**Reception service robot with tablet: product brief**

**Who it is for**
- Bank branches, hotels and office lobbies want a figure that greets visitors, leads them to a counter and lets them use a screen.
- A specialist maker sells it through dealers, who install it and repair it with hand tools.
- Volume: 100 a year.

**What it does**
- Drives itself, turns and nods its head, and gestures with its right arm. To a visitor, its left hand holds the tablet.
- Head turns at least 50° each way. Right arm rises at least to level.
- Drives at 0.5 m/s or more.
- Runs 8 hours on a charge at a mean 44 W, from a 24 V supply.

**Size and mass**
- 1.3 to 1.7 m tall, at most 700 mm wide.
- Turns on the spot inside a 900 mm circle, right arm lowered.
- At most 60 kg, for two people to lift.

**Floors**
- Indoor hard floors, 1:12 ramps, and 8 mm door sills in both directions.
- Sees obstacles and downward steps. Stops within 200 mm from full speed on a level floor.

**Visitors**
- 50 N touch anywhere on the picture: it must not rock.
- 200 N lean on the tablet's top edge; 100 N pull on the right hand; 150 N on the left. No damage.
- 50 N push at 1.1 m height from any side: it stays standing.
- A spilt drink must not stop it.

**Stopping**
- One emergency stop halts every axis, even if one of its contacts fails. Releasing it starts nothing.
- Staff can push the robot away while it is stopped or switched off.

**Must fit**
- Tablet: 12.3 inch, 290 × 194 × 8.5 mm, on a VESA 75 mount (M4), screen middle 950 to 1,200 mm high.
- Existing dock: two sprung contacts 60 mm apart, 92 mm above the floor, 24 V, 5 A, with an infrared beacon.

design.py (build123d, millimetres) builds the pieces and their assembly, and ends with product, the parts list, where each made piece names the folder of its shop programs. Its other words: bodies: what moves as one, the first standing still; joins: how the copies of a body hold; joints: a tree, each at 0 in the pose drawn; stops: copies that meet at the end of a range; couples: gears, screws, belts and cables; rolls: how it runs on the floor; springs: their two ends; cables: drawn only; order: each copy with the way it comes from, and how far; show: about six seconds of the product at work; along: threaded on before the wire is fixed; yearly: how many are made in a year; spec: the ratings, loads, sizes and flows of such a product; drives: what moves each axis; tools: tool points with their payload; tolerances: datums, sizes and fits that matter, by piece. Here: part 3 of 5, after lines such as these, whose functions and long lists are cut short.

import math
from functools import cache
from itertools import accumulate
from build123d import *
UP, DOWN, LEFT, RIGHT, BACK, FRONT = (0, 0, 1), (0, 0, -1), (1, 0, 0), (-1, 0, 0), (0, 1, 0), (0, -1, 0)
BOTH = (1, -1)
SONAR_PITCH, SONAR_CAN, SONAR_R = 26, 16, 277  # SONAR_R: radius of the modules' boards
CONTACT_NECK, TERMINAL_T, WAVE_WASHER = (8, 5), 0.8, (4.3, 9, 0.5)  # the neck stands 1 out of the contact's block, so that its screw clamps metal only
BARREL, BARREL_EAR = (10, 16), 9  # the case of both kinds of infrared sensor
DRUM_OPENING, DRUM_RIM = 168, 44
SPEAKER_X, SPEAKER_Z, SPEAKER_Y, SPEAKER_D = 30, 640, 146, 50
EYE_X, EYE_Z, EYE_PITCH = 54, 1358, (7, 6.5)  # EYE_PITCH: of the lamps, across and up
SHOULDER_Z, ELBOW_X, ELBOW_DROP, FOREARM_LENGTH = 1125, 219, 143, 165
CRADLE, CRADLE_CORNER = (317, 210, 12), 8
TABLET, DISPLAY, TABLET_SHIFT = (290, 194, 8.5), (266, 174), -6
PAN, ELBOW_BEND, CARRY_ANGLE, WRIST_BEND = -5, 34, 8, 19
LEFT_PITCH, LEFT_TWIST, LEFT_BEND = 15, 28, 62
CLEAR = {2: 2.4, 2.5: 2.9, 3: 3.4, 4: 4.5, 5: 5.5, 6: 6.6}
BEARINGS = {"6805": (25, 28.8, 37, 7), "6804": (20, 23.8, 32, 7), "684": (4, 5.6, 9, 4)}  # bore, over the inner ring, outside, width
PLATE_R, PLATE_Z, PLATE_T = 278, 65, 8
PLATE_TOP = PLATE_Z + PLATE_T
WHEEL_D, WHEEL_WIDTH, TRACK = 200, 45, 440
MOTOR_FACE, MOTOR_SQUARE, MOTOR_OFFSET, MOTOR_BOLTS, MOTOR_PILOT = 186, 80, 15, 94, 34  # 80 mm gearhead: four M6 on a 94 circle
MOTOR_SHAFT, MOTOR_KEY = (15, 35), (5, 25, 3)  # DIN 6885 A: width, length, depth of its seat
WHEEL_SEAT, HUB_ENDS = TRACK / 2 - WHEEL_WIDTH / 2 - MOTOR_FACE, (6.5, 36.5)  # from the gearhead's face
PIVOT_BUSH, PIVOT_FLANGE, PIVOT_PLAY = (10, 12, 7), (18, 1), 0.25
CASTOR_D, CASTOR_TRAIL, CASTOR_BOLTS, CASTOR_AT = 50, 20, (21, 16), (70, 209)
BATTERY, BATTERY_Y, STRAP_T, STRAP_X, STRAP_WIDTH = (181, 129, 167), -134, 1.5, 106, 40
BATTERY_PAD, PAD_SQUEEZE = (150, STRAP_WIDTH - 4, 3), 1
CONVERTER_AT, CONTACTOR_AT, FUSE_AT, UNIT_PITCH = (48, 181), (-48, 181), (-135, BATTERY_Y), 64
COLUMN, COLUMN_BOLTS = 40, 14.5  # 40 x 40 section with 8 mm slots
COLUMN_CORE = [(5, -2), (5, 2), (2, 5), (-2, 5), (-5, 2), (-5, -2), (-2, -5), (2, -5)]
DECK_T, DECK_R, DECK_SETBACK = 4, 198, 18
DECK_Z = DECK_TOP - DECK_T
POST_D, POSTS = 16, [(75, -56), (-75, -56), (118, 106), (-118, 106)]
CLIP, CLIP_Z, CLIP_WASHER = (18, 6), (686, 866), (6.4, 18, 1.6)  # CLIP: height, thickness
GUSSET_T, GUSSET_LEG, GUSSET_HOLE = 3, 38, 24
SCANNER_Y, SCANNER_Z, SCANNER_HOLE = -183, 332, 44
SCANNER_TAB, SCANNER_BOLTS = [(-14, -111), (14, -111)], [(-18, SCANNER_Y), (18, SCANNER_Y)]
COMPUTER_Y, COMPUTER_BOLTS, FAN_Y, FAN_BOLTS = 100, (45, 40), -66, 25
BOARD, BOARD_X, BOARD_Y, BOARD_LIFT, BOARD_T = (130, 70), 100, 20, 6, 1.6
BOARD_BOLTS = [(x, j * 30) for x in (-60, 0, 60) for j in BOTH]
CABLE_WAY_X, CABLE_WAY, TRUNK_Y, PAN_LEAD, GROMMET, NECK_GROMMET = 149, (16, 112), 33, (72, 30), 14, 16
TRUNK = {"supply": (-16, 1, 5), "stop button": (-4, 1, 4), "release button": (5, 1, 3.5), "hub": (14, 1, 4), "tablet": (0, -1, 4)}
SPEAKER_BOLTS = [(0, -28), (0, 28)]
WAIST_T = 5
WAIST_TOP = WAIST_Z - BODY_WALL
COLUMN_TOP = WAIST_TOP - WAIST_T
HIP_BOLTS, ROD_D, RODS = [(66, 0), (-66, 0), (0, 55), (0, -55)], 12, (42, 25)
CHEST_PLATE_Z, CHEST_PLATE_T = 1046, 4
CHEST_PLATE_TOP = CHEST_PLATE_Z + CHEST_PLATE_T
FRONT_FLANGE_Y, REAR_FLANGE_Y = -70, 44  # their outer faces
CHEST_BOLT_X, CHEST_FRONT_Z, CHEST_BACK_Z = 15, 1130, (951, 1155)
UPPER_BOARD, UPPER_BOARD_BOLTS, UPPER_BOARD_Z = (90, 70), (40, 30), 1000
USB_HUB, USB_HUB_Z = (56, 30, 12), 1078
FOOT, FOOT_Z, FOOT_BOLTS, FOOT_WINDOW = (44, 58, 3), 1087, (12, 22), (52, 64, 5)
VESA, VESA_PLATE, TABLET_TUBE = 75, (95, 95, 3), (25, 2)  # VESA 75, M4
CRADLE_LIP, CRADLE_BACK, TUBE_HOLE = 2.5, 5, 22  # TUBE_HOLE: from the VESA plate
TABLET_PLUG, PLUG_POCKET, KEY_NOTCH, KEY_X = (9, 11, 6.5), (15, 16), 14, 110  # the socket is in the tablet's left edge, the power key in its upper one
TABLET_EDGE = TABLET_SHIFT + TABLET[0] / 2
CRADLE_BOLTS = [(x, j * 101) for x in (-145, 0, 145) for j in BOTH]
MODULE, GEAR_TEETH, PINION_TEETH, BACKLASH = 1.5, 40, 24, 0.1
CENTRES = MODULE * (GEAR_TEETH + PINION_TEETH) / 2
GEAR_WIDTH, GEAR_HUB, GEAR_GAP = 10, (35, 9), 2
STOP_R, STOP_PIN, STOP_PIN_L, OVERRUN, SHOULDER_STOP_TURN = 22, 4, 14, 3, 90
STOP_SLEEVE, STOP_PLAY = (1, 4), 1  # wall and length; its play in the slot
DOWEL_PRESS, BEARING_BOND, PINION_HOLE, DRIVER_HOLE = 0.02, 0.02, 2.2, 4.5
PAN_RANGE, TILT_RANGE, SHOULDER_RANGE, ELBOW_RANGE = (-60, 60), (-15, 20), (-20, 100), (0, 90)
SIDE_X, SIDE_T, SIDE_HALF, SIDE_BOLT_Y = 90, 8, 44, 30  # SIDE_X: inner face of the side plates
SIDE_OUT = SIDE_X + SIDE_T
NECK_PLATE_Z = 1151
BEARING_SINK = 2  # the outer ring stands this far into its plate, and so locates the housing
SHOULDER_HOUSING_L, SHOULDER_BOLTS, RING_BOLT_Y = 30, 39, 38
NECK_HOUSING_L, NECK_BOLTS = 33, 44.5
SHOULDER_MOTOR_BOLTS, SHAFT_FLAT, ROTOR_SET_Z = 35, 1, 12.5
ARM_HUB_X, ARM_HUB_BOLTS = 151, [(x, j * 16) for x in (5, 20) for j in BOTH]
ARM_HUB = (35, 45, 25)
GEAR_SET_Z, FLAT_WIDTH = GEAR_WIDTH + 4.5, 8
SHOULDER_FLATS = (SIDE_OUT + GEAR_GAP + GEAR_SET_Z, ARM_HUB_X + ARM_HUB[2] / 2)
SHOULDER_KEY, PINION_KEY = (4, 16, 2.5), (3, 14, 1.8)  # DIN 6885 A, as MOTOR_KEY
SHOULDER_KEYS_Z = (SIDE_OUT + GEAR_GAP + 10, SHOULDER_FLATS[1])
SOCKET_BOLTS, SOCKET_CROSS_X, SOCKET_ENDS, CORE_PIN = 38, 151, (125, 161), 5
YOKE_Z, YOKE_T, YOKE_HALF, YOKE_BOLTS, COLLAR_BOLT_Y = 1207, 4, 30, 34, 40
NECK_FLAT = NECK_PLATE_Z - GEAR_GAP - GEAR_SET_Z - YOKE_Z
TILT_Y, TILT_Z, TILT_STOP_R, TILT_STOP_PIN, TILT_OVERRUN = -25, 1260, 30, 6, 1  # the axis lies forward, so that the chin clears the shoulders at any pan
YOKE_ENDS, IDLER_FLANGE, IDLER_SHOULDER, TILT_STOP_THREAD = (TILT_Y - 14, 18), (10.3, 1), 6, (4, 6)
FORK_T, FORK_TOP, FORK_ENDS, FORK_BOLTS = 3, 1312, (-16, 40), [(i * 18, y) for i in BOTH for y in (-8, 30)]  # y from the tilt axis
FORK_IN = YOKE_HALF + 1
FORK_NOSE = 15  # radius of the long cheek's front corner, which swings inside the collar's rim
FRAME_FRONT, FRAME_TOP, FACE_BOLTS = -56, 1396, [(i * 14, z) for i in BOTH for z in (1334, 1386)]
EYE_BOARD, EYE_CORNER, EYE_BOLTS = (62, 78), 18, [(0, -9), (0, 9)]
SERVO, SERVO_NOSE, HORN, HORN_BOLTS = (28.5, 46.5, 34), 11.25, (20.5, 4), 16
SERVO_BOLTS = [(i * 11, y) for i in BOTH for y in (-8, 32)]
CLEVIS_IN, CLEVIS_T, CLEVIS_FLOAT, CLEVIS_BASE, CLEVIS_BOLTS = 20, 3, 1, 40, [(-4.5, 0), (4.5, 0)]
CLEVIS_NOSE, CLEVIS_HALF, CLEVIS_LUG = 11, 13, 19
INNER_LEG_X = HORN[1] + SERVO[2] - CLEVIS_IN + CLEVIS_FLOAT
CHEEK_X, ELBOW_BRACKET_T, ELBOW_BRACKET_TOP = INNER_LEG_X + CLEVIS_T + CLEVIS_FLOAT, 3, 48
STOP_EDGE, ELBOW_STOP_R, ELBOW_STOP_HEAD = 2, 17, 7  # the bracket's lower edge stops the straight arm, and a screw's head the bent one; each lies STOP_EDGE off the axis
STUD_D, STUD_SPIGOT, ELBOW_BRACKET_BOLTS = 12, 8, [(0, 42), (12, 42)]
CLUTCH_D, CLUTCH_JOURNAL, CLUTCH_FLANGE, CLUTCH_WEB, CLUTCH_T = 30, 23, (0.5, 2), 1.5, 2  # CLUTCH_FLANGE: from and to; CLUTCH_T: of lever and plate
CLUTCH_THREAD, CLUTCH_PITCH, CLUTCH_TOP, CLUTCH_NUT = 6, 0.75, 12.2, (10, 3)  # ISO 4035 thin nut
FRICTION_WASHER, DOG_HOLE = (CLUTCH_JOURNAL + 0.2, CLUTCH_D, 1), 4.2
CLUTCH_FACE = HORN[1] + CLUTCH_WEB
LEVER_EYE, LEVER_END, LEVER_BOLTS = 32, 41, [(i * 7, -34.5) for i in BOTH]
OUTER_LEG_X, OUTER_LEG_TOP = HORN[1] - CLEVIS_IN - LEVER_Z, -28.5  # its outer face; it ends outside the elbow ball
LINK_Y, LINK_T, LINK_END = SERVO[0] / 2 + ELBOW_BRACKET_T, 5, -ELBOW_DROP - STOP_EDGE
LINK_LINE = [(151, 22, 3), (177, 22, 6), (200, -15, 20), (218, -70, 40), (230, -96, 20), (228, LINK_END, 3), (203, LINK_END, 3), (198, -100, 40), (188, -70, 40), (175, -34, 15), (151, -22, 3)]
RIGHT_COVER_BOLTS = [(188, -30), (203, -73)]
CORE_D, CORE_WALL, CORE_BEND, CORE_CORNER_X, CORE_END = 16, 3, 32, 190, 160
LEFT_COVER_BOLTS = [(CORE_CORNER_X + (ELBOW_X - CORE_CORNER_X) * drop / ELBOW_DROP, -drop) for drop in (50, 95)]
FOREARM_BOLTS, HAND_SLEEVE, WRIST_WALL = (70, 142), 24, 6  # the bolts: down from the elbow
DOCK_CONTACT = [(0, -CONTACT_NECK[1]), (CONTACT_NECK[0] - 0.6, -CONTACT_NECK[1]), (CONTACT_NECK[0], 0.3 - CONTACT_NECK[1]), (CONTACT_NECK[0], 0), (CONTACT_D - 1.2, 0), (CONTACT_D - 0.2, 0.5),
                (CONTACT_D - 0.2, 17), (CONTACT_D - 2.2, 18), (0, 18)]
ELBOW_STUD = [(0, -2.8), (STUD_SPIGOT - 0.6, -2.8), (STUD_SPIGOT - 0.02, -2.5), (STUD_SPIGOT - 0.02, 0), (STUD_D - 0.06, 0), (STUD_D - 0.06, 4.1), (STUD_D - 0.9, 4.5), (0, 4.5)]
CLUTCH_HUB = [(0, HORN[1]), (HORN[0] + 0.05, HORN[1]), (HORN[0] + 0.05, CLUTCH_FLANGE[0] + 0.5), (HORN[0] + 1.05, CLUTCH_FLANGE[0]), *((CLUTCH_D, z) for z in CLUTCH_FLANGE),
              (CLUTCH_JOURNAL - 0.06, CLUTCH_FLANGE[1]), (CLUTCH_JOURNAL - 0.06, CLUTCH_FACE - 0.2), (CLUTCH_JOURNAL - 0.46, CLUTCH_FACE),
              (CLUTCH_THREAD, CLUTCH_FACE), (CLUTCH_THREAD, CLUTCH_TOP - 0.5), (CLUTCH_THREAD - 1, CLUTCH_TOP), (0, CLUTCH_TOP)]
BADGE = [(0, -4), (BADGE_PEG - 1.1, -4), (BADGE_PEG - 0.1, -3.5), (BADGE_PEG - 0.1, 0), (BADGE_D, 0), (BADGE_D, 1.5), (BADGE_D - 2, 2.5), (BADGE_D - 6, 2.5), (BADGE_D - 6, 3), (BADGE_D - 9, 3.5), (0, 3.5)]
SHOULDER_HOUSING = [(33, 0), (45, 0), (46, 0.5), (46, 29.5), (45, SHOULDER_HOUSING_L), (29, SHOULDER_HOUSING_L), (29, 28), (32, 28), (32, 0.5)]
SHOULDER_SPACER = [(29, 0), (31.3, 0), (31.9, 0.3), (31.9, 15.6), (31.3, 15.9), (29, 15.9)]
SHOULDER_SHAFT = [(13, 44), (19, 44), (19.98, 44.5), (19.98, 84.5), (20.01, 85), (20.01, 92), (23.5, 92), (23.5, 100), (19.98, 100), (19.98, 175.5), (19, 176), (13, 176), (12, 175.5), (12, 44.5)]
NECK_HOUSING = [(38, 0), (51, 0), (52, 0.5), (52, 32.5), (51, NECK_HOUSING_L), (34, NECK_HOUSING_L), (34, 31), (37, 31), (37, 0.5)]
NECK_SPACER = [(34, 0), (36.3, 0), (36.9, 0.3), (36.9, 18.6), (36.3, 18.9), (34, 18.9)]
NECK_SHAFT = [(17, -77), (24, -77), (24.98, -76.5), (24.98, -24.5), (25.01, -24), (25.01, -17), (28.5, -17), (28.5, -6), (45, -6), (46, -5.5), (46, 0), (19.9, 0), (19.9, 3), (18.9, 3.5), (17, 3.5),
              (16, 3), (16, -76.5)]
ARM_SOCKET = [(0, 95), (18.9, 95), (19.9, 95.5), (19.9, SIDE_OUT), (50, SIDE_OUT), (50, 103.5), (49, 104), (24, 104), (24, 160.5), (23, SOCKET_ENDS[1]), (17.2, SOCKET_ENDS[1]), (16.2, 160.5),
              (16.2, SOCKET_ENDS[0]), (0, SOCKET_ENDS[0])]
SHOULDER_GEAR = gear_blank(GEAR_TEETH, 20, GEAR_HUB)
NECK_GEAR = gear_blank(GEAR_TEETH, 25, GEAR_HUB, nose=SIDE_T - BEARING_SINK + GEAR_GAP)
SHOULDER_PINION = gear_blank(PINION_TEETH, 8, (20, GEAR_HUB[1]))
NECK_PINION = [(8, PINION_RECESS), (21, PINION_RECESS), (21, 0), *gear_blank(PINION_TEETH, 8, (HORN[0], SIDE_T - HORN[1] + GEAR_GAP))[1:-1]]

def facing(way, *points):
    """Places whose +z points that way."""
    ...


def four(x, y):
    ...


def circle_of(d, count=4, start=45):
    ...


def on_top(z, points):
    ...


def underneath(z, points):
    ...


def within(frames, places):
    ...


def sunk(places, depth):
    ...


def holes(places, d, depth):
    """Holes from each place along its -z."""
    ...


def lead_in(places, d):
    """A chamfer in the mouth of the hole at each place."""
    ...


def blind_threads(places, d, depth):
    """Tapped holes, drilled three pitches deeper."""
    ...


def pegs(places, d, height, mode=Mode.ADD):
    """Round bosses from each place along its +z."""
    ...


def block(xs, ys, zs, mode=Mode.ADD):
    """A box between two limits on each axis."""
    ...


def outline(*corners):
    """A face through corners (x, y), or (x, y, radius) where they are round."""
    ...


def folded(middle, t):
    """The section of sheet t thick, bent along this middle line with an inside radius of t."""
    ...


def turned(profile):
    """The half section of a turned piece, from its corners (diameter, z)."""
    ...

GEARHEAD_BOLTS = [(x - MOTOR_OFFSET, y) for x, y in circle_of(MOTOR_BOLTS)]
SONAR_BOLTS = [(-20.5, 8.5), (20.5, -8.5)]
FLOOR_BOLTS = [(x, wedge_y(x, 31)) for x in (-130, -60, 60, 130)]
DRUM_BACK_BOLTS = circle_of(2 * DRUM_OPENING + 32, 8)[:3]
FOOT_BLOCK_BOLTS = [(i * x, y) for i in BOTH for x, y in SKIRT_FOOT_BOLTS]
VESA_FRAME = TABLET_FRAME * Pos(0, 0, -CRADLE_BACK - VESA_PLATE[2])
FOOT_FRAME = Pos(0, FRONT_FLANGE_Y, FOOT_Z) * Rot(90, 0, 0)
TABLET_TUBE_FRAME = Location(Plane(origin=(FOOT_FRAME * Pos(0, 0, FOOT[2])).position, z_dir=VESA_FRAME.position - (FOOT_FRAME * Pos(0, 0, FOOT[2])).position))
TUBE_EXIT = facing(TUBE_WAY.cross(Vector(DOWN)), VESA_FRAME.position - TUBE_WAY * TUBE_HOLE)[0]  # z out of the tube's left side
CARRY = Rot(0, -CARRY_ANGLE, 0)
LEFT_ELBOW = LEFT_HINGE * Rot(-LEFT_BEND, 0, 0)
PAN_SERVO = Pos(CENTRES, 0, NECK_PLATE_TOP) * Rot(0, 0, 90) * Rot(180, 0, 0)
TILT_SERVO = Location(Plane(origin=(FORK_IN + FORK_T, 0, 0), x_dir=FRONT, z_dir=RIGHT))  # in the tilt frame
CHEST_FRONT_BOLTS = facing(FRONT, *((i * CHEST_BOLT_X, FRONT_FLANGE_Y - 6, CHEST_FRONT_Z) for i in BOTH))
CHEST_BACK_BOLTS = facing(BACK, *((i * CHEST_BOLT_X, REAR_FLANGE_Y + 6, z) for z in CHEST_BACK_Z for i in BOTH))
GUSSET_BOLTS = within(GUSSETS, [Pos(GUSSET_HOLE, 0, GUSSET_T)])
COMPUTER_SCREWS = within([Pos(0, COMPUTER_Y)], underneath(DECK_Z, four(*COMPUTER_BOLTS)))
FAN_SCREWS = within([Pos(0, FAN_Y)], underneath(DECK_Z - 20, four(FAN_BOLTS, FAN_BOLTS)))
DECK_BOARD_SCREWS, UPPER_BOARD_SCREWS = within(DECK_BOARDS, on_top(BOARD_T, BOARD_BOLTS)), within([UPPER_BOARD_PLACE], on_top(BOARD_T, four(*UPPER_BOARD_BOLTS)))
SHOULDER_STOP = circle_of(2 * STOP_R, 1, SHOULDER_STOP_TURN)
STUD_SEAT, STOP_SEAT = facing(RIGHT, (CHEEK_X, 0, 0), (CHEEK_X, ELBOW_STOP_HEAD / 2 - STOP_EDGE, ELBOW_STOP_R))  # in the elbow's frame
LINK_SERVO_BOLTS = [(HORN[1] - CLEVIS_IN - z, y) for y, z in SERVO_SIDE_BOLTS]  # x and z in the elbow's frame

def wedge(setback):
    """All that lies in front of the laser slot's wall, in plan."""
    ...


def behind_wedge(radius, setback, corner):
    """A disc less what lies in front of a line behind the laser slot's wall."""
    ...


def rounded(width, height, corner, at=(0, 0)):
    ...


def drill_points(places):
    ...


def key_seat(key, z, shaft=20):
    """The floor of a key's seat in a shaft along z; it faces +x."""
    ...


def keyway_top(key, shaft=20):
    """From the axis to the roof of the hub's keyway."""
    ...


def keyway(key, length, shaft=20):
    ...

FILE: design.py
def make_battery_pad():  # foam, squeezed under the strap
    with BuildPart() as p:
        extrude(rounded(*BATTERY_PAD[:2], 3), BATTERY_PAD[2])
    return p.part


@cache
def make_dock_contact():
    """Rigid; the dock, which is not part of the robot, has the sprung side."""
    with BuildPart() as p:
        revolve(turned(DOCK_CONTACT), Axis.Z)
        blind_threads(underneath(-CONTACT_NECK[1], [(0, 0)]), 4, 8)
    return p.part


def make_badge():
    with BuildPart() as p:
        revolve(turned(BADGE), Axis.Z)
    return p.part


# ================================================================ column, deck and chest frame
def column_section():
    """Corners of the 40 x 40 section, with an 8 mm slot in each face."""
    side = [(20, -19), (20, -4.1), (16, -4.1), (16, -9), (13, -9), (8, -4), (8, 4), (13, 9), (16, 9), (16, 4.1), (20, 4.1), (20, 19)]
    return [(x * c - y * s, x * s + y * c) for c, s in ((1, 0), (0, 1), (-1, 0), (0, -1)) for x, y in side]


def make_column():
    length, corners = COLUMN_TOP - PLATE_TOP, four(COLUMN_BOLTS, COLUMN_BOLTS)
    with BuildPart() as p:
        extrude(outline(*column_section()), length)
        extrude(outline(*COLUMN_CORE), length, mode=Mode.SUBTRACT)
        blind_threads(on_top(length, corners) + underneath(0, corners), 5, 17)
    return p.part


def tapped_rod(d, length, thread, depth):
    with BuildPart() as p:
        pegs([Pos()], d, length)
        blind_threads([Pos(0, 0, length), *underneath(0, [(0, 0)])], thread, depth)
    return p.part


@cache
def make_post():
    return tapped_rod(POST_D, DECK_Z - PLATE_TOP, 6, 18)


@cache
def make_chest_rod():
    return tapped_rod(ROD_D, CHEST_PLATE_Z - WAIST_TOP, 6, 14)


def make_deck():
    with BuildPart() as p:
        with BuildSketch():
            add(behind_wedge(DECK_R, DECK_SETBACK, 12))
            add(rounded(COLUMN + 1, COLUMN + 1, 1), mode=Mode.SUBTRACT)
            add(rounded(30, 66, 5), mode=Mode.SUBTRACT)  # leads pass before and behind the column
            with Locations((0, FAN_Y)):
                Circle(27, mode=Mode.SUBTRACT)
            add([rounded(*CABLE_WAY, 6, (i * CABLE_WAY_X, BOARD_Y)) for i in BOTH], mode=Mode.SUBTRACT)  # cable ways
        extrude(amount=DECK_T)
        holes(on_top(DECK_T, POSTS), CLEAR[6], DECK_T)
        holes(on_top(DECK_T, drill_points(COMPUTER_SCREWS)), CLEAR[4], DECK_T)
        holes(on_top(DECK_T, drill_points(GUSSET_BOLTS)), CLEAR[6], DECK_T)
        holes(on_top(DECK_T, FLOOR_BOLTS + FOOT_BLOCK_BOLTS + DRUM_BACK_BOLTS + SCANNER_TAB + drill_points(FAN_SCREWS)), 4, DECK_T)
        holes(on_top(DECK_T, drill_points(DECK_BOARD_SCREWS)), 3, DECK_T)
    return p.part


@cache
def make_gusset():
    """An angle between the deck and the column's side."""
    with BuildPart() as p:
        extrude(Plane.XZ * folded([(GUSSET_T / 2, GUSSET_LEG), (GUSSET_T / 2, GUSSET_T / 2), (GUSSET_LEG, GUSSET_T / 2)], GUSSET_T), 18, both=True)
        holes([Pos(GUSSET_HOLE, 0, GUSSET_T), *facing(LEFT, (GUSSET_T, 0, GUSSET_HOLE))], CLEAR[6] + 0.4, GUSSET_T)
    return p.part


@cache
def make_cable_clip():
    """Screwed to the column's left side; each lead snaps into a slot of its own."""
    height, t = CLIP
    face, rim = COLUMN / 2, TRUNK_Y + 4
    with BuildPart() as p:
        with BuildSketch():
            add(outline((face + t, -rim, 4), (face + t, rim, 4), (-face - 2, rim, 2), (-face - 2, face + 7, 2), (face, face + 7, 3), (face, -face - 7, 3), (-6, -face - 7, 2), (-6, -rim, 2)))
            for x, side, d in TRUNK.values():
                with Locations((x, side * TRUNK_Y)):
                    Circle(d / 2, mode=Mode.SUBTRACT)
                with Locations((x, side * rim)):
                    Rectangle(d - 0.8, 8, mode=Mode.SUBTRACT)
        extrude(amount=height / 2, both=True)
        holes(facing(LEFT, (face + t, 0, 0)), CLEAR[6], t)
    return p.part


def make_scanner_bracket():
    web, top, shelf = -127, DECK_Z - 1, SCANNER_Z - 1
    with BuildPart() as p:
        extrude(Plane.YZ * folded([(SCANNER_Y - 25, shelf), (web, shelf), (web, top), (-103, top)], 2), 25, both=True)
        holes(on_top(DECK_Z, SCANNER_TAB), CLEAR[4], 2)
        holes(on_top(SCANNER_Z, SCANNER_BOLTS), CLEAR[3], 2)
    return p.part


def make_skirt_floor():
    """Closes the skirt where it overhangs the laser slot."""
    with BuildPart() as p:
        with BuildSketch():
            Circle(DECK_R - 1)
            add(wedge(DRUM_RIM), mode=Mode.INTERSECT)
            split(bisect_by=Plane.XZ.offset(40), keep=Keep.TOP)
        extrude(amount=3)
        holes(on_top(3, FLOOR_BOLTS), CLEAR[4], 3)
    return p.part


def make_waist_plate():
    with BuildPart() as p:
        with BuildSketch():
            add(outline((80, 0, 40), (58, 44, 40), (0, 70, 55), (-58, 44, 40), (-80, 0, 40), (-58, -44, 40), (0, -70, 55), (58, -44, 40)))
            add([rounded(48, 14, 6, (0, j * TRUNK_Y)) for j in BOTH], mode=Mode.SUBTRACT)  # cable ways
        extrude(amount=WAIST_T)
        holes(on_top(WAIST_T, four(*RODS)), CLEAR[6], WAIST_T)
        holes(on_top(WAIST_T, four(COLUMN_BOLTS, COLUMN_BOLTS)), CLEAR[5], WAIST_T)
        holes(on_top(WAIST_T, HIP_BOLTS), 4, WAIST_T)
    return p.part


def make_chest_plate():
    """The front flange stands up for the tablet's bracket; the rear one hangs down for the upper-body controller."""
    t, z = CHEST_PLATE_T, CHEST_PLATE_Z + CHEST_PLATE_T / 2
    front, rear = FRONT_FLANGE_Y + t / 2, REAR_FLANGE_Y - t / 2
    with BuildPart() as p:
        extrude(Plane.YZ * folded([(front, CHEST_FRONT_Z + 9), (front, z), (rear, z), (rear, CHEST_BACK_Z[0] - 9)], t), 50, both=True)
        with BuildSketch(Plane.XY.offset(CHEST_PLATE_Z)):
            for i in BOTH:
                add(outline(*((i * x, y, *r) for x, y, *r in [(45, -56), (54, -56), (SIDE_OUT + 2, -40, 5), (SIDE_OUT + 2, 40, 5), (58, 40, 2), (58, 30, 3), (45, 30)])))
        extrude(amount=t)
        extrude([Pos(0, 0, CHEST_PLATE_Z) * way for way in (rounded(30, 16, 7, (0, -38)), rounded(22, 26, 8, (34, 0)))], t, mode=Mode.SUBTRACT)  # cable ways
        holes(on_top(CHEST_PLATE_TOP, four(*RODS)), CLEAR[6], t)
        holes(on_top(CHEST_PLATE_TOP, four(SIDE_X + SIDE_T / 2, SIDE_BOLT_Y)), CLEAR[4], t)
        holes([FOOT_FRAME], GROMMET, t)
        holes(within([FOOT_FRAME], on_top(0, four(*FOOT_BOLTS))) + sunk(CHEST_FRONT_BOLTS + CHEST_BACK_BOLTS[:2], 6), 4, t)
        holes(sunk(UPPER_BOARD_SCREWS, BOARD_LIFT + BOARD_T), 3, t)
    return p.part


def side_plate():
    """In its shoulder's frame: x up, z outward from the inner face."""
    low, high = CHEST_PLATE_TOP - SHOULDER_Z, NECK_PLATE_Z - SHOULDER_Z
    with BuildPart() as p:
        extrude(rounded(high - low, 2 * SIDE_HALF, 1, ((high + low) / 2, 0)), SIDE_T)
        blind_threads([*facing(LEFT, *((high, j * SIDE_BOLT_Y, SIDE_T / 2) for j in BOTH)), *facing(RIGHT, *((low, j * SIDE_BOLT_Y, SIDE_T / 2) for j in BOTH))], 4, 9)
        holes(on_top(SIDE_T, [(0, j * RING_BOLT_Y) for j in BOTH]), 4, SIDE_T)
    return p.part


def make_right_side_plate():
    """Seats the shoulder's outer bearing and its gearmotor from one side, so that the gears' centres hold."""
    motor_bolts = [(x - CENTRES, y) for x, y in circle_of(SHOULDER_MOTOR_BOLTS)]
    with BuildPart() as p:
        add(side_plate())
        holes([Pos(0, 0, SIDE_T)], 29, SIDE_T)
        holes(underneath(0, [(0, 0)]), BEARINGS["6804"][2], BEARING_SINK)
        holes([Pos(-CENTRES, 0, SIDE_T)], 14, SIDE_T)
        holes(underneath(0, [(-CENTRES, 0)]), 25, 2.5)
        lead_in(underneath(0, [(0, 0)]), BEARINGS["6804"][2])
        lead_in(underneath(0, [(-CENTRES, 0)]), 25)
        for d, head, points in ((3, 6.5, circle_of(SHOULDER_BOLTS)), (4, 8, motor_bolts)):
            holes(on_top(SIDE_T, points), CLEAR[d], SIDE_T)
            holes(on_top(SIDE_T, points), head, d)
        holes(on_top(SIDE_T, SHOULDER_STOP), STOP_PIN - DOWEL_PRESS, SIDE_T)
    return p.part


def make_left_side_plate():
    with BuildPart() as p:
        add(side_plate())
        holes([Pos(0, 0, SIDE_T)], 20, SIDE_T)
        lead_in([Pos(0, 0, SIDE_T)], 20)
        holes(on_top(SIDE_T, circle_of(SOCKET_BOLTS, 4, 45 - LEFT_PITCH) + [(USB_HUB_Z - SHOULDER_Z, j * UNIT_PITCH / 2) for j in BOTH]), 4, SIDE_T)
    return p.part


def make_neck_plate():
    servo = Pos(0, 0, -NECK_PLATE_Z) * PAN_SERVO
    with BuildPart() as p:
        extrude(rounded(2 * SIDE_OUT, 2 * SIDE_HALF, 6), SIDE_T)
        extrude(rounded(40, 50, 8, (-60, 0)), SIDE_T, mode=Mode.SUBTRACT)
        holes([Pos(0, 0, SIDE_T)], 34, SIDE_T)
        holes([Pos(0, 0, SIDE_T)], BEARINGS["6805"][2], BEARING_SINK)
        lead_in([Pos(0, 0, SIDE_T)], BEARINGS["6805"][2])
        holes([Pos(CENTRES, 0, SIDE_T)], 22, SIDE_T)
        holes(on_top(SIDE_T, drill_points(within([servo], on_top(0, SERVO_BOLTS)))), 2.5, SIDE_T)
        holes(on_top(SIDE_T, circle_of(NECK_BOLTS)), CLEAR[3], SIDE_T)
        holes(underneath(0, circle_of(NECK_BOLTS)), 6.5, 3)
        holes(on_top(SIDE_T, four(SIDE_X + SIDE_T / 2, SIDE_BOLT_Y)), CLEAR[4], SIDE_T)
        holes([Pos(0, STOP_R, SIDE_T)], STOP_PIN - DOWEL_PRESS, SIDE_T)
        holes([Pos(*PAN_LEAD, SIDE_T)], GROMMET, SIDE_T)
        blind_threads(facing(BACK, *((i * CHEST_BOLT_X, SIDE_HALF, SIDE_T / 2) for i in BOTH)), 4, 9)
    return p.part


# ================================================================ neck and shoulder drives
def teeth(count):
    """A spur gear's involute outline, with a tooth on +x."""
    pitch, angle = MODULE * count / 2, math.radians(20)
    base, root, tip = pitch * math.cos(angle), pitch - 1.25 * MODULE, pitch + MODULE

    def flank(r, k, side):
        roll = math.acos(min(base / r, 1))
        turn = 2 * math.pi * k / count + side * ((math.pi * MODULE / 2 - BACKLASH) / (2 * pitch) + math.tan(angle) - angle - math.tan(roll) + roll)
        return (r * math.cos(turn), r * math.sin(turn))

    edges = []
    for k in range(count):
        for side in BOTH:
            edges.append(Edge.make_three_point_arc(*(flank(r, k, side) for r in (max(base, root + 0.5), pitch, tip))))
            edges.append(Edge.make_line(flank(root, k, side * 1.12), flank(max(base, root + 0.5), k, side)))
        edges.append(Edge.make_three_point_arc(flank(tip, k, -1), flank(tip, k, 0), flank(tip, k, 1)))
        edges.append(Edge.make_three_point_arc(flank(root, k, 1.12), flank(root, k + 0.5, 0), flank(root, k + 1, -1.12)))
    return Face(Wire(edges))


def stop_slot(radius, angles, pin):
    """The way of a stop pin's sleeve from one angle to the other."""
    with BuildSketch() as s:
        SlotArc(Edge.make_circle(radius, start_angle=angles[0], end_angle=angles[1]), pin + 2 * STOP_SLEEVE[0] + STOP_PLAY)
    return s.sketch.face()


def gear_stop(limits, turn=0):
    """turn: where the pin stands while the joint is at 0."""
    return stop_slot(STOP_R, (turn - limits[1] - OVERRUN, turn - limits[0] + OVERRUN), STOP_PIN)


def gear(profile, count, set_screw=None, stop=None, key=None):
    """set_screw: the way in which it points out of the hub; stop: the stop pin's slot."""
    with BuildPart() as p:
        revolve(turned(profile), Axis.Z)
        extrude(Face(Wire.make_circle(MODULE * count)) - teeth(count), GEAR_WIDTH, dir=UP, mode=Mode.SUBTRACT)
        if stop:
            extrude(stop, GEAR_WIDTH, dir=UP, mode=Mode.SUBTRACT)
        if key:
            keyway(key, GEAR_WIDTH + GEAR_HUB[1], profile[-1][0])
        if set_screw:
            pegs(facing(set_screw, (0, 0, GEAR_SET_Z)), 5, GEAR_HUB[0] / 2, Mode.SUBTRACT)
    return p.part


def make_shoulder_gear():
    return gear(SHOULDER_GEAR, GEAR_TEETH, FRONT, gear_stop(SHOULDER_RANGE, SHOULDER_STOP_TURN), SHOULDER_KEY)


def make_neck_gear():
    return gear(NECK_GEAR, GEAR_TEETH, LEFT, gear_stop(PAN_RANGE))


def make_shoulder_pinion():
    return gear(SHOULDER_PINION, PINION_TEETH, FRONT, key=PINION_KEY)


def make_neck_pinion():
    """Screwed to the servo's horn through its hub."""
    with BuildPart() as p:
        add(gear(NECK_PINION, PINION_TEETH))
        pegs(on_top(0, circle_of(HORN_BOLTS)), PINION_HOLE, 20, Mode.SUBTRACT)
    return p.part


def make_shoulder_housing():
    with BuildPart() as p:
        revolve(turned(SHOULDER_HOUSING), Axis.Z)
        blind_threads(underneath(0, circle_of(SHOULDER_BOLTS)), 3, 8)
        blind_threads(on_top(SHOULDER_HOUSING_L, circle_of(SHOULDER_BOLTS, 2, 0)), 3, 8)  # for the encoder
    return p.part


def make_neck_housing():
    with BuildPart() as p:
        revolve(turned(NECK_HOUSING), Axis.Z)
        blind_threads(underneath(0, circle_of(NECK_BOLTS)), 3, 8)
    return p.part


def make_shoulder_spacer():
    with BuildPart() as p:
        revolve(turned(SHOULDER_SPACER), Axis.Z)
    return p.part


def make_neck_spacer():
    with BuildPart() as p:
        revolve(turned(NECK_SPACER), Axis.Z)
    return p.part


def make_shoulder_shaft():
    """Hollow, for the elbow's lead, with a key seat and a set screw's flat for the gear, and again for the hub."""
    with BuildPart() as p:
        revolve(turned(SHOULDER_SHAFT), Axis.Z)
        for z in SHOULDER_FLATS:
            block((-10, 10), (SHAFT_FLAT - 10, -11), (z - FLAT_WIDTH / 2, z + FLAT_WIDTH / 2), Mode.SUBTRACT)
        extrude([key_seat(SHOULDER_KEY, z) for z in SHOULDER_KEYS_Z], 5, dir=LEFT, mode=Mode.SUBTRACT)
    return p.part


def make_neck_shaft():
    """Hollow, for the head's leads; z = 0 is the face that carries the yoke."""
    with BuildPart() as p:
        revolve(turned(NECK_SHAFT), Axis.Z)
        block((-10, 10), (12.5 - SHAFT_FLAT, 14), (NECK_FLAT - FLAT_WIDTH / 2, NECK_FLAT + FLAT_WIDTH / 2), Mode.SUBTRACT)
        holes(on_top(0, circle_of(YOKE_BOLTS)), 4, 6)
    return p.part


def make_yoke():
    """The left cheek takes the tilt servo's horn, the right one the idler's screw and the stop screw."""
    cheek, z = YOKE_HALF - YOKE_T / 2, YOKE_Z + YOKE_T / 2
    horn, idler = (Location(Plane(origin=(i * YOKE_HALF, TILT_Y, TILT_Z), x_dir=BACK, z_dir=(i, 0, 0))) for i in BOTH)
    with BuildPart() as p:
        extrude(Plane.XZ.offset(-YOKE_ENDS[0]) * folded([(-cheek, TILT_Z + 14), (-cheek, z), (cheek, z), (cheek, TILT_Z + 14)], YOKE_T), YOKE_ENDS[1] - YOKE_ENDS[0], dir=BACK)
        fillet(p.edges().group_by(Axis.Z)[-1].filter_by(Axis.X), 12)
        extrude(Pos(0, 0, YOKE_Z) * rounded(34, 2 * COLLAR_BOLT_Y + 12, 6), YOKE_T)
        holes([Pos(0, 0, YOKE_Z + YOKE_T)], 20, YOKE_T)
        holes(on_top(YOKE_Z + YOKE_T, circle_of(YOKE_BOLTS)), CLEAR[4], YOKE_T)
        holes([idler, *on_top(YOKE_Z + YOKE_T, [(0, j * COLLAR_BOLT_Y) for j in BOTH])], 3, YOKE_T)
        holes(within([horn], on_top(0, circle_of(HORN_BOLTS))), CLEAR[2], YOKE_T)
        holes(within([idler], on_top(0, circle_of(HORN_BOLTS))), DRIVER_HOLE, YOKE_T)  # the horn's screws ride through these on the driver
        holes([idler * Pos(TILT_STOP_R, 0)], TILT_STOP_THREAD[0], YOKE_T)
    return p.part


def make_head_fork():
    """Straddles the yoke, with its origin on the tilt axis."""
    cheek, top = FORK_IN + FORK_T / 2, FORK_TOP - TILT_Z
    idler = Plane(origin=(-FORK_IN - FORK_T, 0, 0), x_dir=BACK, z_dir=RIGHT)
    with BuildPart() as p:
        extrude(Plane.XZ.offset(-FORK_ENDS[0]) * folded([(-cheek, -22), (-cheek, top - FORK_T / 2), (cheek, top - FORK_T / 2), (cheek, -16)], FORK_T), FORK_ENDS[1] - FORK_ENDS[0], dir=BACK)
        corners = p.edges().filter_by(Axis.X).filter_by_position(Axis.Z, -50, 0)
        nose = corners.group_by(Axis.Z)[0].sort_by(Axis.Y)[0]
        fillet([edge for edge in corners if edge != nose], 5)
        fillet(nose, FORK_NOSE)
        holes([Pos(0, 0, top)], NECK_GROMMET, FORK_T)
        holes(on_top(top, FORK_BOLTS), CLEAR[4], FORK_T)
        pegs([TILT_SERVO], HORN[0] + 1, FORK_T, Mode.SUBTRACT)
        pegs(within([TILT_SERVO], on_top(0, SERVO_BOLTS)), 2.5, FORK_T, Mode.SUBTRACT)
        holes([Location(idler)], BEARINGS["684"][2] + BEARING_BOND, FORK_T)
        holes(within([Location(idler)], on_top(0, circle_of(HORN_BOLTS))), DRIVER_HOLE, FORK_T)
        extrude(idler * stop_slot(TILT_STOP_R, (TILT_RANGE[0] - TILT_OVERRUN, TILT_RANGE[1] + TILT_OVERRUN), TILT_STOP_PIN), FORK_T, dir=LEFT, mode=Mode.SUBTRACT)
    return p.part


def make_head_frame():
    """An angle on the fork; its wall carries the face."""
    wall, base, top = FRAME_FRONT + FORK_T / 2, FORK_TOP + FORK_T / 2, Pos(0, TILT_Y, FORK_TOP + FORK_T)
    with BuildPart() as p:
        extrude(Plane.YZ * folded([(TILT_Y + FORK_ENDS[1], base), (wall, base), (wall, FRAME_TOP)], FORK_T), 26, both=True)
        fillet(p.edges().group_by(Axis.Z)[-1].filter_by(Axis.Y), 6)
        holes([top], NECK_GROMMET, FORK_T)
        holes(within([top], on_top(0, FORK_BOLTS)), CLEAR[4], FORK_T)
        holes(facing(FRONT, *((x, FRAME_FRONT, z) for x, z in FACE_BOLTS)), CLEAR[4], FORK_T)
        holes(facing(FRONT, (0, FRAME_FRONT, EYE_Z)), GROMMET, FORK_T)  # the camera's lead
    return p.part


# ================================================================ arm skeletons
def make_arm_hub():
    """Along z from its inner end, with x up."""
    width, height, length = ARM_HUB
    with BuildPart() as p:
        block((-height / 2, height / 2), (LINK_Y - width, LINK_Y), (0, length))
        holes([Pos(0, 0, length)], 20, length)
        lead_in(underneath(0, [(0, 0)]), 20)
        keyway(SHOULDER_KEY, length)
        blind_threads(facing(BACK, *((x, LINK_Y, z) for z, x in ARM_HUB_BOLTS)), 4, 9)
        pegs(facing(FRONT, (0, 0, length / 2)), 5, width, Mode.SUBTRACT)
    return p.part


def make_upper_arm_link():
    """Flat, from the hub down to the elbow servo; x is the distance from the robot's middle."""
    with BuildPart() as p:
        extrude(outline(*LINK_LINE), LINK_T)
        holes(on_top(LINK_T, [(ARM_HUB_X + x, y) for x, y in ARM_HUB_BOLTS]), CLEAR[4], LINK_T)
        holes(on_top(LINK_T, RIGHT_COVER_BOLTS), CLEAR[3], LINK_T)
        for d, bolts in ((2.5, LINK_SERVO_BOLTS), (4, ELBOW_BRACKET_BOLTS)):
            holes(on_top(LINK_T, [(ELBOW_X - x, z - ELBOW_DROP) for x, z in bolts]), CLEAR[d], LINK_T)
    return p.part


def make_elbow_bracket():
    """An angle, with its origin on the elbow's axis: the web lies between link and servo, and the cheek carries the stud and the stop screw."""
    t, top, nose = ELBOW_BRACKET_T, ELBOW_BRACKET_TOP, STUD_D / 2 + 3
    web, cheek = LINK_Y - t / 2, CHEEK_X + t / 2
    side = outline((LINK_Y + 1, -STOP_EDGE), (LINK_Y + 1, top), (6, top, 4), (-5, ELBOW_STOP_R + 6, 8), (-5, nose + 1, 3), (-nose, 4, 6), (-nose, -nose, 8), (nose - 1, -nose, 5), (nose - 1, -STOP_EDGE, 1))
    with BuildPart() as p:
        extrude(Pos(0, 0, -nose) * folded([(-10, web), (cheek, web), (cheek, -nose - 1)], t), top + nose)
        extrude(Plane.YZ * side, 40, both=True, mode=Mode.INTERSECT)
        holes([STUD_SEAT], STUD_SPIGOT, t)
        holes([STOP_SEAT, *facing(BACK, *((x, LINK_Y, z) for x, z in ELBOW_BRACKET_BOLTS))], 4, t)
        holes(facing(BACK, *((x, LINK_Y, z) for x, z in LINK_SERVO_BOLTS)), CLEAR[2.5], t)
    return p.part


def make_elbow_stud():
    """Bronze; z = 0 bears on the bracket's cheek."""
    with BuildPart() as p:
        revolve(turned(ELBOW_STUD), Axis.Z)
        holes([Pos(0, 0, ELBOW_STUD[-1][1])], 5, ELBOW_STUD[-1][1] - ELBOW_STUD[0][1])
    return p.part


def make_clutch_hub():
    """A cup that the horn centres: its flange is one friction face, its journal carries the lever, and its stem the spring and the nut."""
    with BuildPart() as p:
        revolve(turned(CLUTCH_HUB), Axis.Z)
        holes(on_top(CLUTCH_FACE, circle_of(HORN_BOLTS)), CLEAR[2], CLUTCH_WEB)
    return p.part


@cache
def make_friction_washer():
    with BuildPart() as p:
        add(make_ring(*FRICTION_WASHER))
    return p.part


def make_clutch_lever():
    """Its eye lies between the friction washers; its tail runs along -y to the clevis."""
    with BuildPart() as p:
        with BuildSketch() as s:
            Circle(LEVER_EYE / 2)
            Rectangle(2 * CLEVIS_HALF, LEVER_END, align=(Align.CENTER, Align.MAX))
            fillet(s.vertices().filter_by_position(Axis.Y, -LEVER_END - 1, -1), 3)
        extrude(amount=CLUTCH_T)
        holes([Pos(0, 0, CLUTCH_T)], CLUTCH_JOURNAL, CLUTCH_T)
        holes(on_top(CLUTCH_T, LEVER_BOLTS), CLEAR[4], CLUTCH_T)
    return p.part


def make_clutch_plate():
    """The heads of the horn's screws stand in its holes as dogs, so that it turns with the hub and no slip reaches the nut."""
    with BuildPart() as p:
        add(make_ring(CLUTCH_THREAD + 0.4, CLUTCH_D, CLUTCH_T))
        holes(on_top(CLUTCH_T, circle_of(HORN_BOLTS)), DOG_HOLE, CLUTCH_T)
    return p.part


def clevis_leg(*corners):
    """A leg's outline in y and z, with these corners on both of its edges."""
    half = [*corners, (CLEVIS_HALF, -60)]
    return Plane.YZ * outline(*half, *((-y, *rest) for y, *rest in half[::-1]))


def make_elbow_clevis():
    """Its base slants by the forearm's carrying angle, and its lugs by the stops' overrun."""
    legs, carry, overrun = (OUTER_LEG_X + CLEVIS_T / 2, INNER_LEG_X + CLEVIS_T / 2), math.radians(CARRY_ANGLE), math.radians(OVERRUN)
    corners = [(x, (x * math.sin(carry) - CLEVIS_BASE - CLEVIS_T / 2) / math.cos(carry)) for x in legs]
    lug = [(y, -(STOP_EDGE + y * math.sin(overrun)) / math.cos(overrun), 1) for y in (CLEVIS_NOSE, CLEVIS_LUG)]
    outer = Location(Plane(origin=(OUTER_LEG_X, 0, 0), x_dir=FRONT, z_dir=RIGHT))
    with BuildPart() as p:
        extrude(clevis_leg((CLEVIS_HALF, OUTER_LEG_TOP, 3)), 40, dir=RIGHT)
        extrude(clevis_leg((CLEVIS_NOSE, CLEVIS_NOSE, CLEVIS_NOSE - 1), *lug, (CLEVIS_LUG, -7, 4), (CLEVIS_HALF, -22, 10)), 40, dir=LEFT)
        extrude(Plane.XZ * folded([(legs[0], CLEVIS_LUG), *corners, (legs[1], CLEVIS_LUG)], CLEVIS_T), CLEVIS_LUG + 1, both=True, mode=Mode.INTERSECT)
        holes(within([outer], on_top(0, LEVER_BOLTS)), 4, CLEVIS_T)
        holes(facing(RIGHT, (INNER_LEG_X, 0, 0)), STUD_D, CLEVIS_T)
        holes(within([CARRY], on_top(-CLEVIS_BASE, CLEVIS_BOLTS)), CLEAR[3], CLEVIS_T)
    return p.part


def make_forearm_rod():
    """Hangs from z = 0, the clevis's base."""
    top = CLEVIS_BASE + CLEVIS_T
    with BuildPart() as p:
        pegs([Pos(0, 0, top - CORE_END)], CORE_D, CORE_END - top)
        blind_threads(on_top(0, CLEVIS_BOLTS), 3, 8)
        holes(facing(BACK, *((0, CORE_D / 2, top - drop) for drop in FOREARM_BOLTS)), CLEAR[3], CORE_D)
    return p.part


def make_arm_socket():
    """Holds the left arm's core; z is the distance from the robot's middle."""
    with BuildPart() as p:
        revolve(turned(ARM_SOCKET), Axis.Z)
        holes(on_top(104, circle_of(SOCKET_BOLTS)), CLEAR[4], 6)
        holes(facing(BACK, (0, 12, SOCKET_CROSS_X)), CORE_PIN + BEARING_BOND, 24)
    return p.part

def core_corners():
    return [Vector(SOCKET_ENDS[0] + 0.5, 0, 0), Vector(CORE_CORNER_X, 0, 0), LEFT_ELBOW.position, (LEFT_ELBOW * Pos(0, 0, -CORE_END)).position]


def core_cross_holes():
    """Places on the core's skin, and the hole at each."""
    covers = facing(BACK, *((x, CORE_D / 2, z) for x, z in LEFT_COVER_BOLTS)) + within([LEFT_ELBOW], facing(BACK, *((0, CORE_D / 2, -drop) for drop in FOREARM_BOLTS)))
    return [(facing(BACK, (SOCKET_CROSS_X, CORE_D / 2, 0))[0], CORE_PIN + BEARING_BOND), *((place, CLEAR[3]) for place in covers)]


def make_left_arm_core():
    with BuildPart() as p:
        with BuildLine() as path:
            FilletPolyline(*core_corners(), radius=CORE_BEND)
        with BuildSketch(Plane.YZ.offset(core_corners()[0].X)):
            Circle(CORE_D / 2)
            Circle(CORE_D / 2 - CORE_WALL, mode=Mode.SUBTRACT)
        sweep(path=path.line)
        for place, d in core_cross_holes():
            holes([place * Pos(0, 0, 1)], d, CORE_D + 2)
    return p.part


# ================================================================ tablet mount
def make_bracket_foot():
    with BuildPart() as p:
        extrude(rounded(*FOOT[:2], 4), FOOT[2])
        holes([Pos(0, 0, FOOT[2])], GROMMET, FOOT[2])
        holes(on_top(FOOT[2], four(*FOOT_BOLTS)), CLEAR[4], FOOT[2])
    return p.part


def tube_cuts():
    """The planes of the two plates that the bracket's tube is welded between, in the tube's own frame."""
    return [Plane(TABLET_TUBE_FRAME.inverse() * plate) for plate in (FOOT_FRAME * Pos(0, 0, FOOT[2]), VESA_FRAME)]


def make_bracket_tube():
    start, end = tube_cuts()
    with BuildPart() as p:
        with BuildSketch(Plane.XY.offset(-20)):
            Circle(TABLET_TUBE[0] / 2)
            Circle(TABLET_TUBE[0] / 2 - TABLET_TUBE[1], mode=Mode.SUBTRACT)
        extrude(amount=end.origin.Z + 40)
        split(bisect_by=start, keep=Keep.TOP)
        split(bisect_by=end, keep=Keep.BOTTOM)
        pegs([TABLET_TUBE_FRAME.inverse() * TUBE_EXIT], GROMMET, TABLET_TUBE[0], Mode.SUBTRACT)  # the tablet's lead comes out here
    return p.part


def make_vesa_plate():
    with BuildPart() as p:
        extrude(rounded(*VESA_PLATE[:2], 8), VESA_PLATE[2])
        holes([Pos(0, 0, VESA_PLATE[2])], 14, VESA_PLATE[2])
        holes(on_top(VESA_PLATE[2], four(VESA / 2, VESA / 2)), CLEAR[4], VESA_PLATE[2])  # VESA 75
    return p.part


def make_cradle_back():
    with BuildPart() as p:
        extrude(rounded(CRADLE[0] - 1, CRADLE[1] - 1, CRADLE_CORNER), CRADLE_BACK)
        holes([Pos(TABLET_EDGE + PLUG_POCKET[0] / 2, 0, CRADLE_BACK)], GROMMET, CRADLE_BACK)  # for the tablet's lead
        holes(on_top(CRADLE_BACK, four(VESA / 2, VESA / 2)), 4, CRADLE_BACK)  # VESA 75
        holes(on_top(CRADLE_BACK, CRADLE_BOLTS), CLEAR[3], CRADLE_BACK)
    return p.part


def tablet_outline(grow, corner):
    return rounded(TABLET[0] + 2 * grow, TABLET[1] + 2 * grow, corner, (TABLET_SHIFT, 0))


def cradle_pockets():
    """One for the plug, and a notch through which a pen reaches the power key."""
    return [rounded(2 * PLUG_POCKET[0], PLUG_POCKET[1], 4.5, (TABLET_EDGE, 0)), rounded(KEY_NOTCH, 30, 4.5, (KEY_X, CRADLE[1] / 2 - 2))]


def make_cradle():
    """A frame whose lip holds the tablet against the back plate."""
    with BuildPart() as p:
        extrude(rounded(*CRADLE[:2], CRADLE_CORNER), CRADLE[2])
        extrude(tablet_outline(-4, 4), CRADLE[2], mode=Mode.SUBTRACT)
        extrude([tablet_outline(0.5, 6), *cradle_pockets()], CRADLE[2] - CRADLE_LIP, mode=Mode.SUBTRACT)
        holes(underneath(0, CRADLE_BOLTS), 2.3, 9.5)
    return p.part


def make_tablet_pad():  # foam, which presses the tablet against the lip
    with BuildPart() as p:
        extrude(rounded(270, 174, 10) - rounded(220, 124, 10), 1.5)
    return p.part


# ================================================================ circuit boards, bare
def bare_board(size, bolts, corner=3):
    with BuildPart() as p:
        extrude(rounded(*size, corner), BOARD_T)
        holes(on_top(BOARD_T, bolts), 3.2, BOARD_T)
    return p.part


def make_power_board():
    return bare_board(BOARD, BOARD_BOLTS)


def make_chassis_controller():
    return bare_board(BOARD, BOARD_BOLTS)


def make_upper_controller():
    return bare_board(UPPER_BOARD, four(*UPPER_BOARD_BOLTS))


@cache
def make_eye_board():
    return bare_board(EYE_BOARD, EYE_BOLTS, EYE_CORNER)


HEADS = {"ISO4762": {2: (3.8, 2), 2.5: (4.5, 2.5), 3: (5.5, 3), 4: (7, 4), 5: (8.5, 5), 6: (10, 6)},
         "ISO7380": {3: (5.7, 1.65), 4: (7.6, 2.2), 5: (9.5, 2.75), 6: (10.5, 3.3)}, "TAPPING": {2.2: (4.2, 1.8), 2.9: (5.5, 2.4)}}


@cache
def make_standard(name):
    """A screw, set screw, dowel or insert, by its name in the catalogue."""
    kind, size = name.split()
    d, length = map(float, size.lstrip("M").split("x"))
    with BuildPart() as p:
        pegs([Pos(0, 0, 0 if kind == "ISO2338" else -length)], d + (kind == "INSERT"), length)
        if kind == "INSERT":
            holes([Pos()], d, length)
        elif kind in HEADS:
            across, high = HEADS[kind][d]
            pegs([Pos()], across, high)
            fillet(p.edges().sort_by(Axis.Z)[-1], high * (0.1 if kind == "ISO4762" else 0.75))
            with BuildSketch(Plane.XY.offset(high)):
                RegularPolygon(d * 0.35, 6)
            extrude(amount=-high / 2, mode=Mode.SUBTRACT)
    return p.part


@cache
def make_ring(bore, outside, width):
    """A washer, sleeve, spacer or bearing ring, standing on z = 0."""
    with BuildPart() as p:
        pegs([Pos()], outside, width)
        pegs([Pos()], bore, width, Mode.SUBTRACT)
    return p.part


def make_inner_ring(name):
    return make_ring(*BEARINGS[name][:2], BEARINGS[name][3])


def make_outer_ring(name):
    return make_ring(BEARINGS[name][1] + 0.1, *BEARINGS[name][2:])


@cache
def make_nut(d, flats, height):
    with BuildPart() as p:
        with BuildSketch():
            RegularPolygon(flats / 2, 6, major_radius=False)
            Circle(d / 2, mode=Mode.SUBTRACT)
        extrude(amount=height)
    return p.part


@cache
def make_slot_nut():
    """Lies behind the lips of the column's slot; z = 0 bears on them, and its sprung ball keeps it at its height."""
    with BuildPart() as p:
        extrude(Plane.XZ * outline((-3.9, 2.5), (-3.9, 0), (-6.5, 0), (-6.5, -3), (-4, -5.5), (4, -5.5), (6.5, -3), (6.5, 0), (3.9, 0), (3.9, 2.5)), 10, both=True)
        holes([Pos(0, 0, 2.5)], 6, 8)
        with Locations((0, 6.5, -5.5)):
            Sphere(2.5)
    return p.part


@cache
def make_key(key):
    with BuildPart() as p:
        extrude(key_seat(key, 0), key[0], dir=LEFT)
    return p.part


@cache
def make_wheel_motor():
    """Gearhead, motor, brake and encoder; the output lies below the middle."""
    middle = (-MOTOR_OFFSET, 0)
    with BuildPart() as p:
        extrude(rounded(MOTOR_SQUARE, MOTOR_SQUARE, 4, middle), 58, dir=DOWN)
        pegs([Pos(*middle, -98)], 76, 40)
        pegs([Pos(*middle, -120)], 56, 22)
        pegs([Pos(*middle, -132)], 50, 12)
        pegs([Pos()], MOTOR_PILOT - 0.05, 4)
        holes([Pos(0, 0, 4)], 20.1, 24)
        holes(on_top(0, GEARHEAD_BOLTS), 6, 12)
    return p.part


@cache
def make_wheel_motor_shaft():
    d, length = MOTOR_SHAFT
    with BuildPart() as p:
        revolve(turned([(0, -19.9), (20, -19.9), (20, HUB_ENDS[0]), (d - 0.02, HUB_ENDS[0]), (d - 0.02, length - 0.5), (d - 1, length), (0, length)]), Axis.Z)
        extrude(key_seat((MOTOR_KEY[0] - 0.04, *MOTOR_KEY[1:]), (HUB_ENDS[0] + length) / 2, d), MOTOR_KEY[0], dir=LEFT)
        holes([Pos(0, 0, length)], 6, 16)
    return p.part


@cache
def make_wheel_hub():
    """From the tyre's inner face."""
    bore, (start, end) = MOTOR_SHAFT[0], (z - WHEEL_SEAT for z in HUB_ENDS)
    with BuildPart() as p:
        revolve(turned([(bore, start), (44, start), (44, 12), (148, 16), (148, 1), (160, 1), (160, 44), (148, 44), (148, 22), (44, end), (bore, end)]), Axis.Z)
        block((0, keyway_top(MOTOR_KEY, bore)), (-MOTOR_KEY[0] / 2, MOTOR_KEY[0] / 2), (start, end), Mode.SUBTRACT)
        holes(on_top(30, circle_of(98, 6)), 30, 20)
    return p.part


@cache
def make_pivot_bush():
    """z = 0 is the back of its flange."""
    (bore, outside, length), (flange, thick) = PIVOT_BUSH, PIVOT_FLANGE
    with BuildPart() as p:
        pegs([Pos(0, 0, -thick)], outside + 0.03, length)
        pegs([Pos(0, 0, -thick)], flange, thick)
        pegs([Pos(0, 0, -thick)], bore + 0.04, length, Mode.SUBTRACT)
    return p.part


@cache
def make_tyre():
    with BuildPart() as p:
        revolve(Plane.XZ * outline((80, 0), (WHEEL_D / 2, 0, 9), (WHEEL_D / 2, WHEEL_WIDTH, 9), (80, WHEEL_WIDTH)), Axis.Z)
    return p.part


@cache
def make_castor_plate():
    with BuildPart() as p:
        extrude(rounded(56, 46, 5), 2.5, dir=DOWN)
        pegs([Pos(0, 0, -6)], 34, 4)
        pegs([Pos(0, 0, -11)], 10, 5)
        holes(on_top(0, four(*CASTOR_BOLTS)), CLEAR[6], 2.5)
    return p.part


@cache
def make_castor_fork():
    axle_z = CASTOR_D / 2 - PLATE_Z
    with BuildPart() as p:
        pegs([Pos(0, 0, -11)], 36, 4.95)
        for i in BOTH:
            extrude(Plane.YZ.offset(i * 12) * outline((-12, -10), (12, -10), (CASTOR_TRAIL + 9, axle_z - 7, 6), (CASTOR_TRAIL - 6, axle_z - 7, 6)), 1, both=True)
        pegs(facing(LEFT, (-13, CASTOR_TRAIL, axle_z)), 6, 26)
        holes([Pos()], 10.1, 11)
    return p.part


@cache
def make_castor_wheel():
    with BuildPart() as p:
        revolve(Plane.XZ * outline((3.05, -10.8), (8, -10.8), (8, -10), (CASTOR_D / 2, -10, 5), (CASTOR_D / 2, 10, 5), (8, 10), (8, 10.8), (3.05, 10.8)), Axis.Z)
    return p.part


def make_battery():
    with BuildPart() as p:
        extrude(rounded(*BATTERY[:2], 5), BATTERY[2])
        chamfer(p.edges().group_by(Axis.Z)[-1], 2)
        pegs(on_top(BATTERY[2], [(-65, 29)]), 14, 10)  # its keyed socket
    return p.part


@cache
def make_flanged_unit(length, width, height, pitch):
    """A cased unit on a 3 mm base with two screw holes, and a row of terminals on its roof."""
    with BuildPart() as p:
        extrude(rounded(pitch + 12, width, 3), 3)
        extrude(rounded(length, width, 3), height)
        block((6 - length / 2, length / 2 - 6), (-6, 6), (height, height + 8))
        holes(on_top(3, [(i * pitch / 2, 0) for i in BOTH]), CLEAR[4], 3)
    return p.part


@cache
def make_barrel_sensor():
    """It looks along +z; z = 0 is the face of its flange."""
    with BuildPart() as p:
        pegs([Pos(0, 0, -5)], BARREL[0], BARREL[1] + 5)
        extrude(rounded(BARREL_EAR + 9, 12, 3, (BARREL_EAR / 2 - 1.5, 0)), 1.5, dir=DOWN)
        holes([Pos(BARREL_EAR, 0)], 2.4, 1.5)
    return p.part


@cache
def make_ring_terminal():
    """Its lead leaves along +y."""
    with BuildPart() as p:
        extrude(rounded(8, 14, 3.5, (0, 3)), TERMINAL_T)
        pegs(facing(BACK, (0, 7, 2.1)), 4, 8)
        holes([Pos(0, 0, TERMINAL_T)], 4.3, TERMINAL_T)
    return p.part


@cache
def make_sonar():
    with BuildPart() as p:
        extrude(rounded(46, 22, 1), BOARD_T, dir=DOWN)
        cans = [(i * SONAR_PITCH / 2, 0) for i in BOTH]
        pegs(on_top(0, cans), SONAR_CAN, 12.5)
        holes(on_top(12.5, cans), SONAR_CAN - 3, 2)
        block((-6, 6), (4, 10), (-8, 0))
        holes(on_top(0, SONAR_BOLTS), 2.4, BOARD_T)
    return p.part


@cache
def make_sonar_mesh():
    with BuildPart() as p:
        pegs([Pos()], SONAR_CAN - 3, 1.5)
    return p.part


def make_scanner():
    with BuildPart() as p:
        extrude(rounded(50, 50, 5), 32)
        revolve(turned([(0, 32), (40, 32), (40, 44), (34, 66), (30, 69), (0, 69)]), Axis.Z)
        holes(underneath(0, [(x, 0) for x, _ in SCANNER_BOLTS]), 3, 6)
    return p.part


def make_computer():
    with BuildPart() as p:
        extrude(rounded(116, 108, 10), 36)
        with Locations(*((x, 0, 36) for x in range(-42, 43, 12))):
            Box(4, 90, 8, align=(Align.CENTER, Align.CENTER, Align.MIN))
        holes(underneath(0, four(*COMPUTER_BOLTS)), 4, 8)
    return p.part


def make_fan():
    with BuildPart() as p:
        extrude(rounded(60, 60, 5), 20)
        holes([Pos(0, 0, 20)], 56, 20)
        pegs([Pos()], 26, 18)
        with PolarLocations(14, 4):
            Box(30, 3, 2, align=(Align.CENTER, Align.CENTER, Align.MIN))
        for z in (0, 19):  # finger guards
            add([Pos(0, 0, z) * make_ring(d, d + 3, 1) for d in (24, 35, 46)])
            with Locations((0, 0, z + 0.5)), PolarLocations(20, 4):
                Box(18, 2, 1)
        holes(on_top(20, four(FAN_BOLTS, FAN_BOLTS)), CLEAR[4], 20)
    return p.part


@cache
def make_speaker():
    with BuildPart() as p:
        revolve(turned([(0, -6), (16, -6), (SPEAKER_D - 8, 0), (SPEAKER_D, 0), (SPEAKER_D, -3), (30, -12), (30, -22), (0, -22)]), Axis.Z)
        extrude(rounded(10, 66, 4) - Face(Wire.make_circle(SPEAKER_D / 2 - 2)), 1.5, dir=DOWN)
        holes(on_top(0, SPEAKER_BOLTS), CLEAR[3], 1.5)
    return p.part


def make_panel_part(thread, behind, *knob):
    """A switch or socket for a round hole; z = 0 bears on the panel."""
    with BuildPart() as p:
        revolve(turned([(0, -behind), (thread - 1, -behind), (thread - 1, -13), (thread, -13), (thread, 0), *knob]), Axis.Z)
    return p.part


def make_shoulder_motor():
    with BuildPart() as p:
        pegs([Pos(0, 0, -48)], 42, 48)
        pegs([Pos(0, 0, -110)], 40, 62)
        pegs([Pos()], 24.95, 2)
        holes([Pos(0, 0, 2)], 8.1, 14)
        holes(on_top(0, circle_of(SHOULDER_MOTOR_BOLTS)), 4, 8)
    return p.part


def make_shoulder_motor_shaft():
    with BuildPart() as p:
        pegs([Pos(0, 0, -11.9)], 7.98, 39.9)
        extrude(key_seat((PINION_KEY[0] - 0.04, *PINION_KEY[1:]), 19.5, 8), PINION_KEY[0], dir=LEFT)
    return p.part


def make_encoder():
    with BuildPart() as p:
        add(make_ring(28.2, 46, 9))
        holes(on_top(9, circle_of(SHOULDER_BOLTS, 2, 0)), CLEAR[3], 9)
    return p.part


def make_encoder_rotor():
    """A magnet ring on a hub with a set screw, whose nose holds the shaft in its bearings."""
    with BuildPart() as p:
        revolve(turned([(20, -2), (23.5, -2), (23.5, 0.5), (28, 0.5), (28, 15.5), (20, 15.5)]), Axis.Z)
        holes(facing(BACK, (0, 14, ROTOR_SET_Z)), 3, 5)
    return p.part
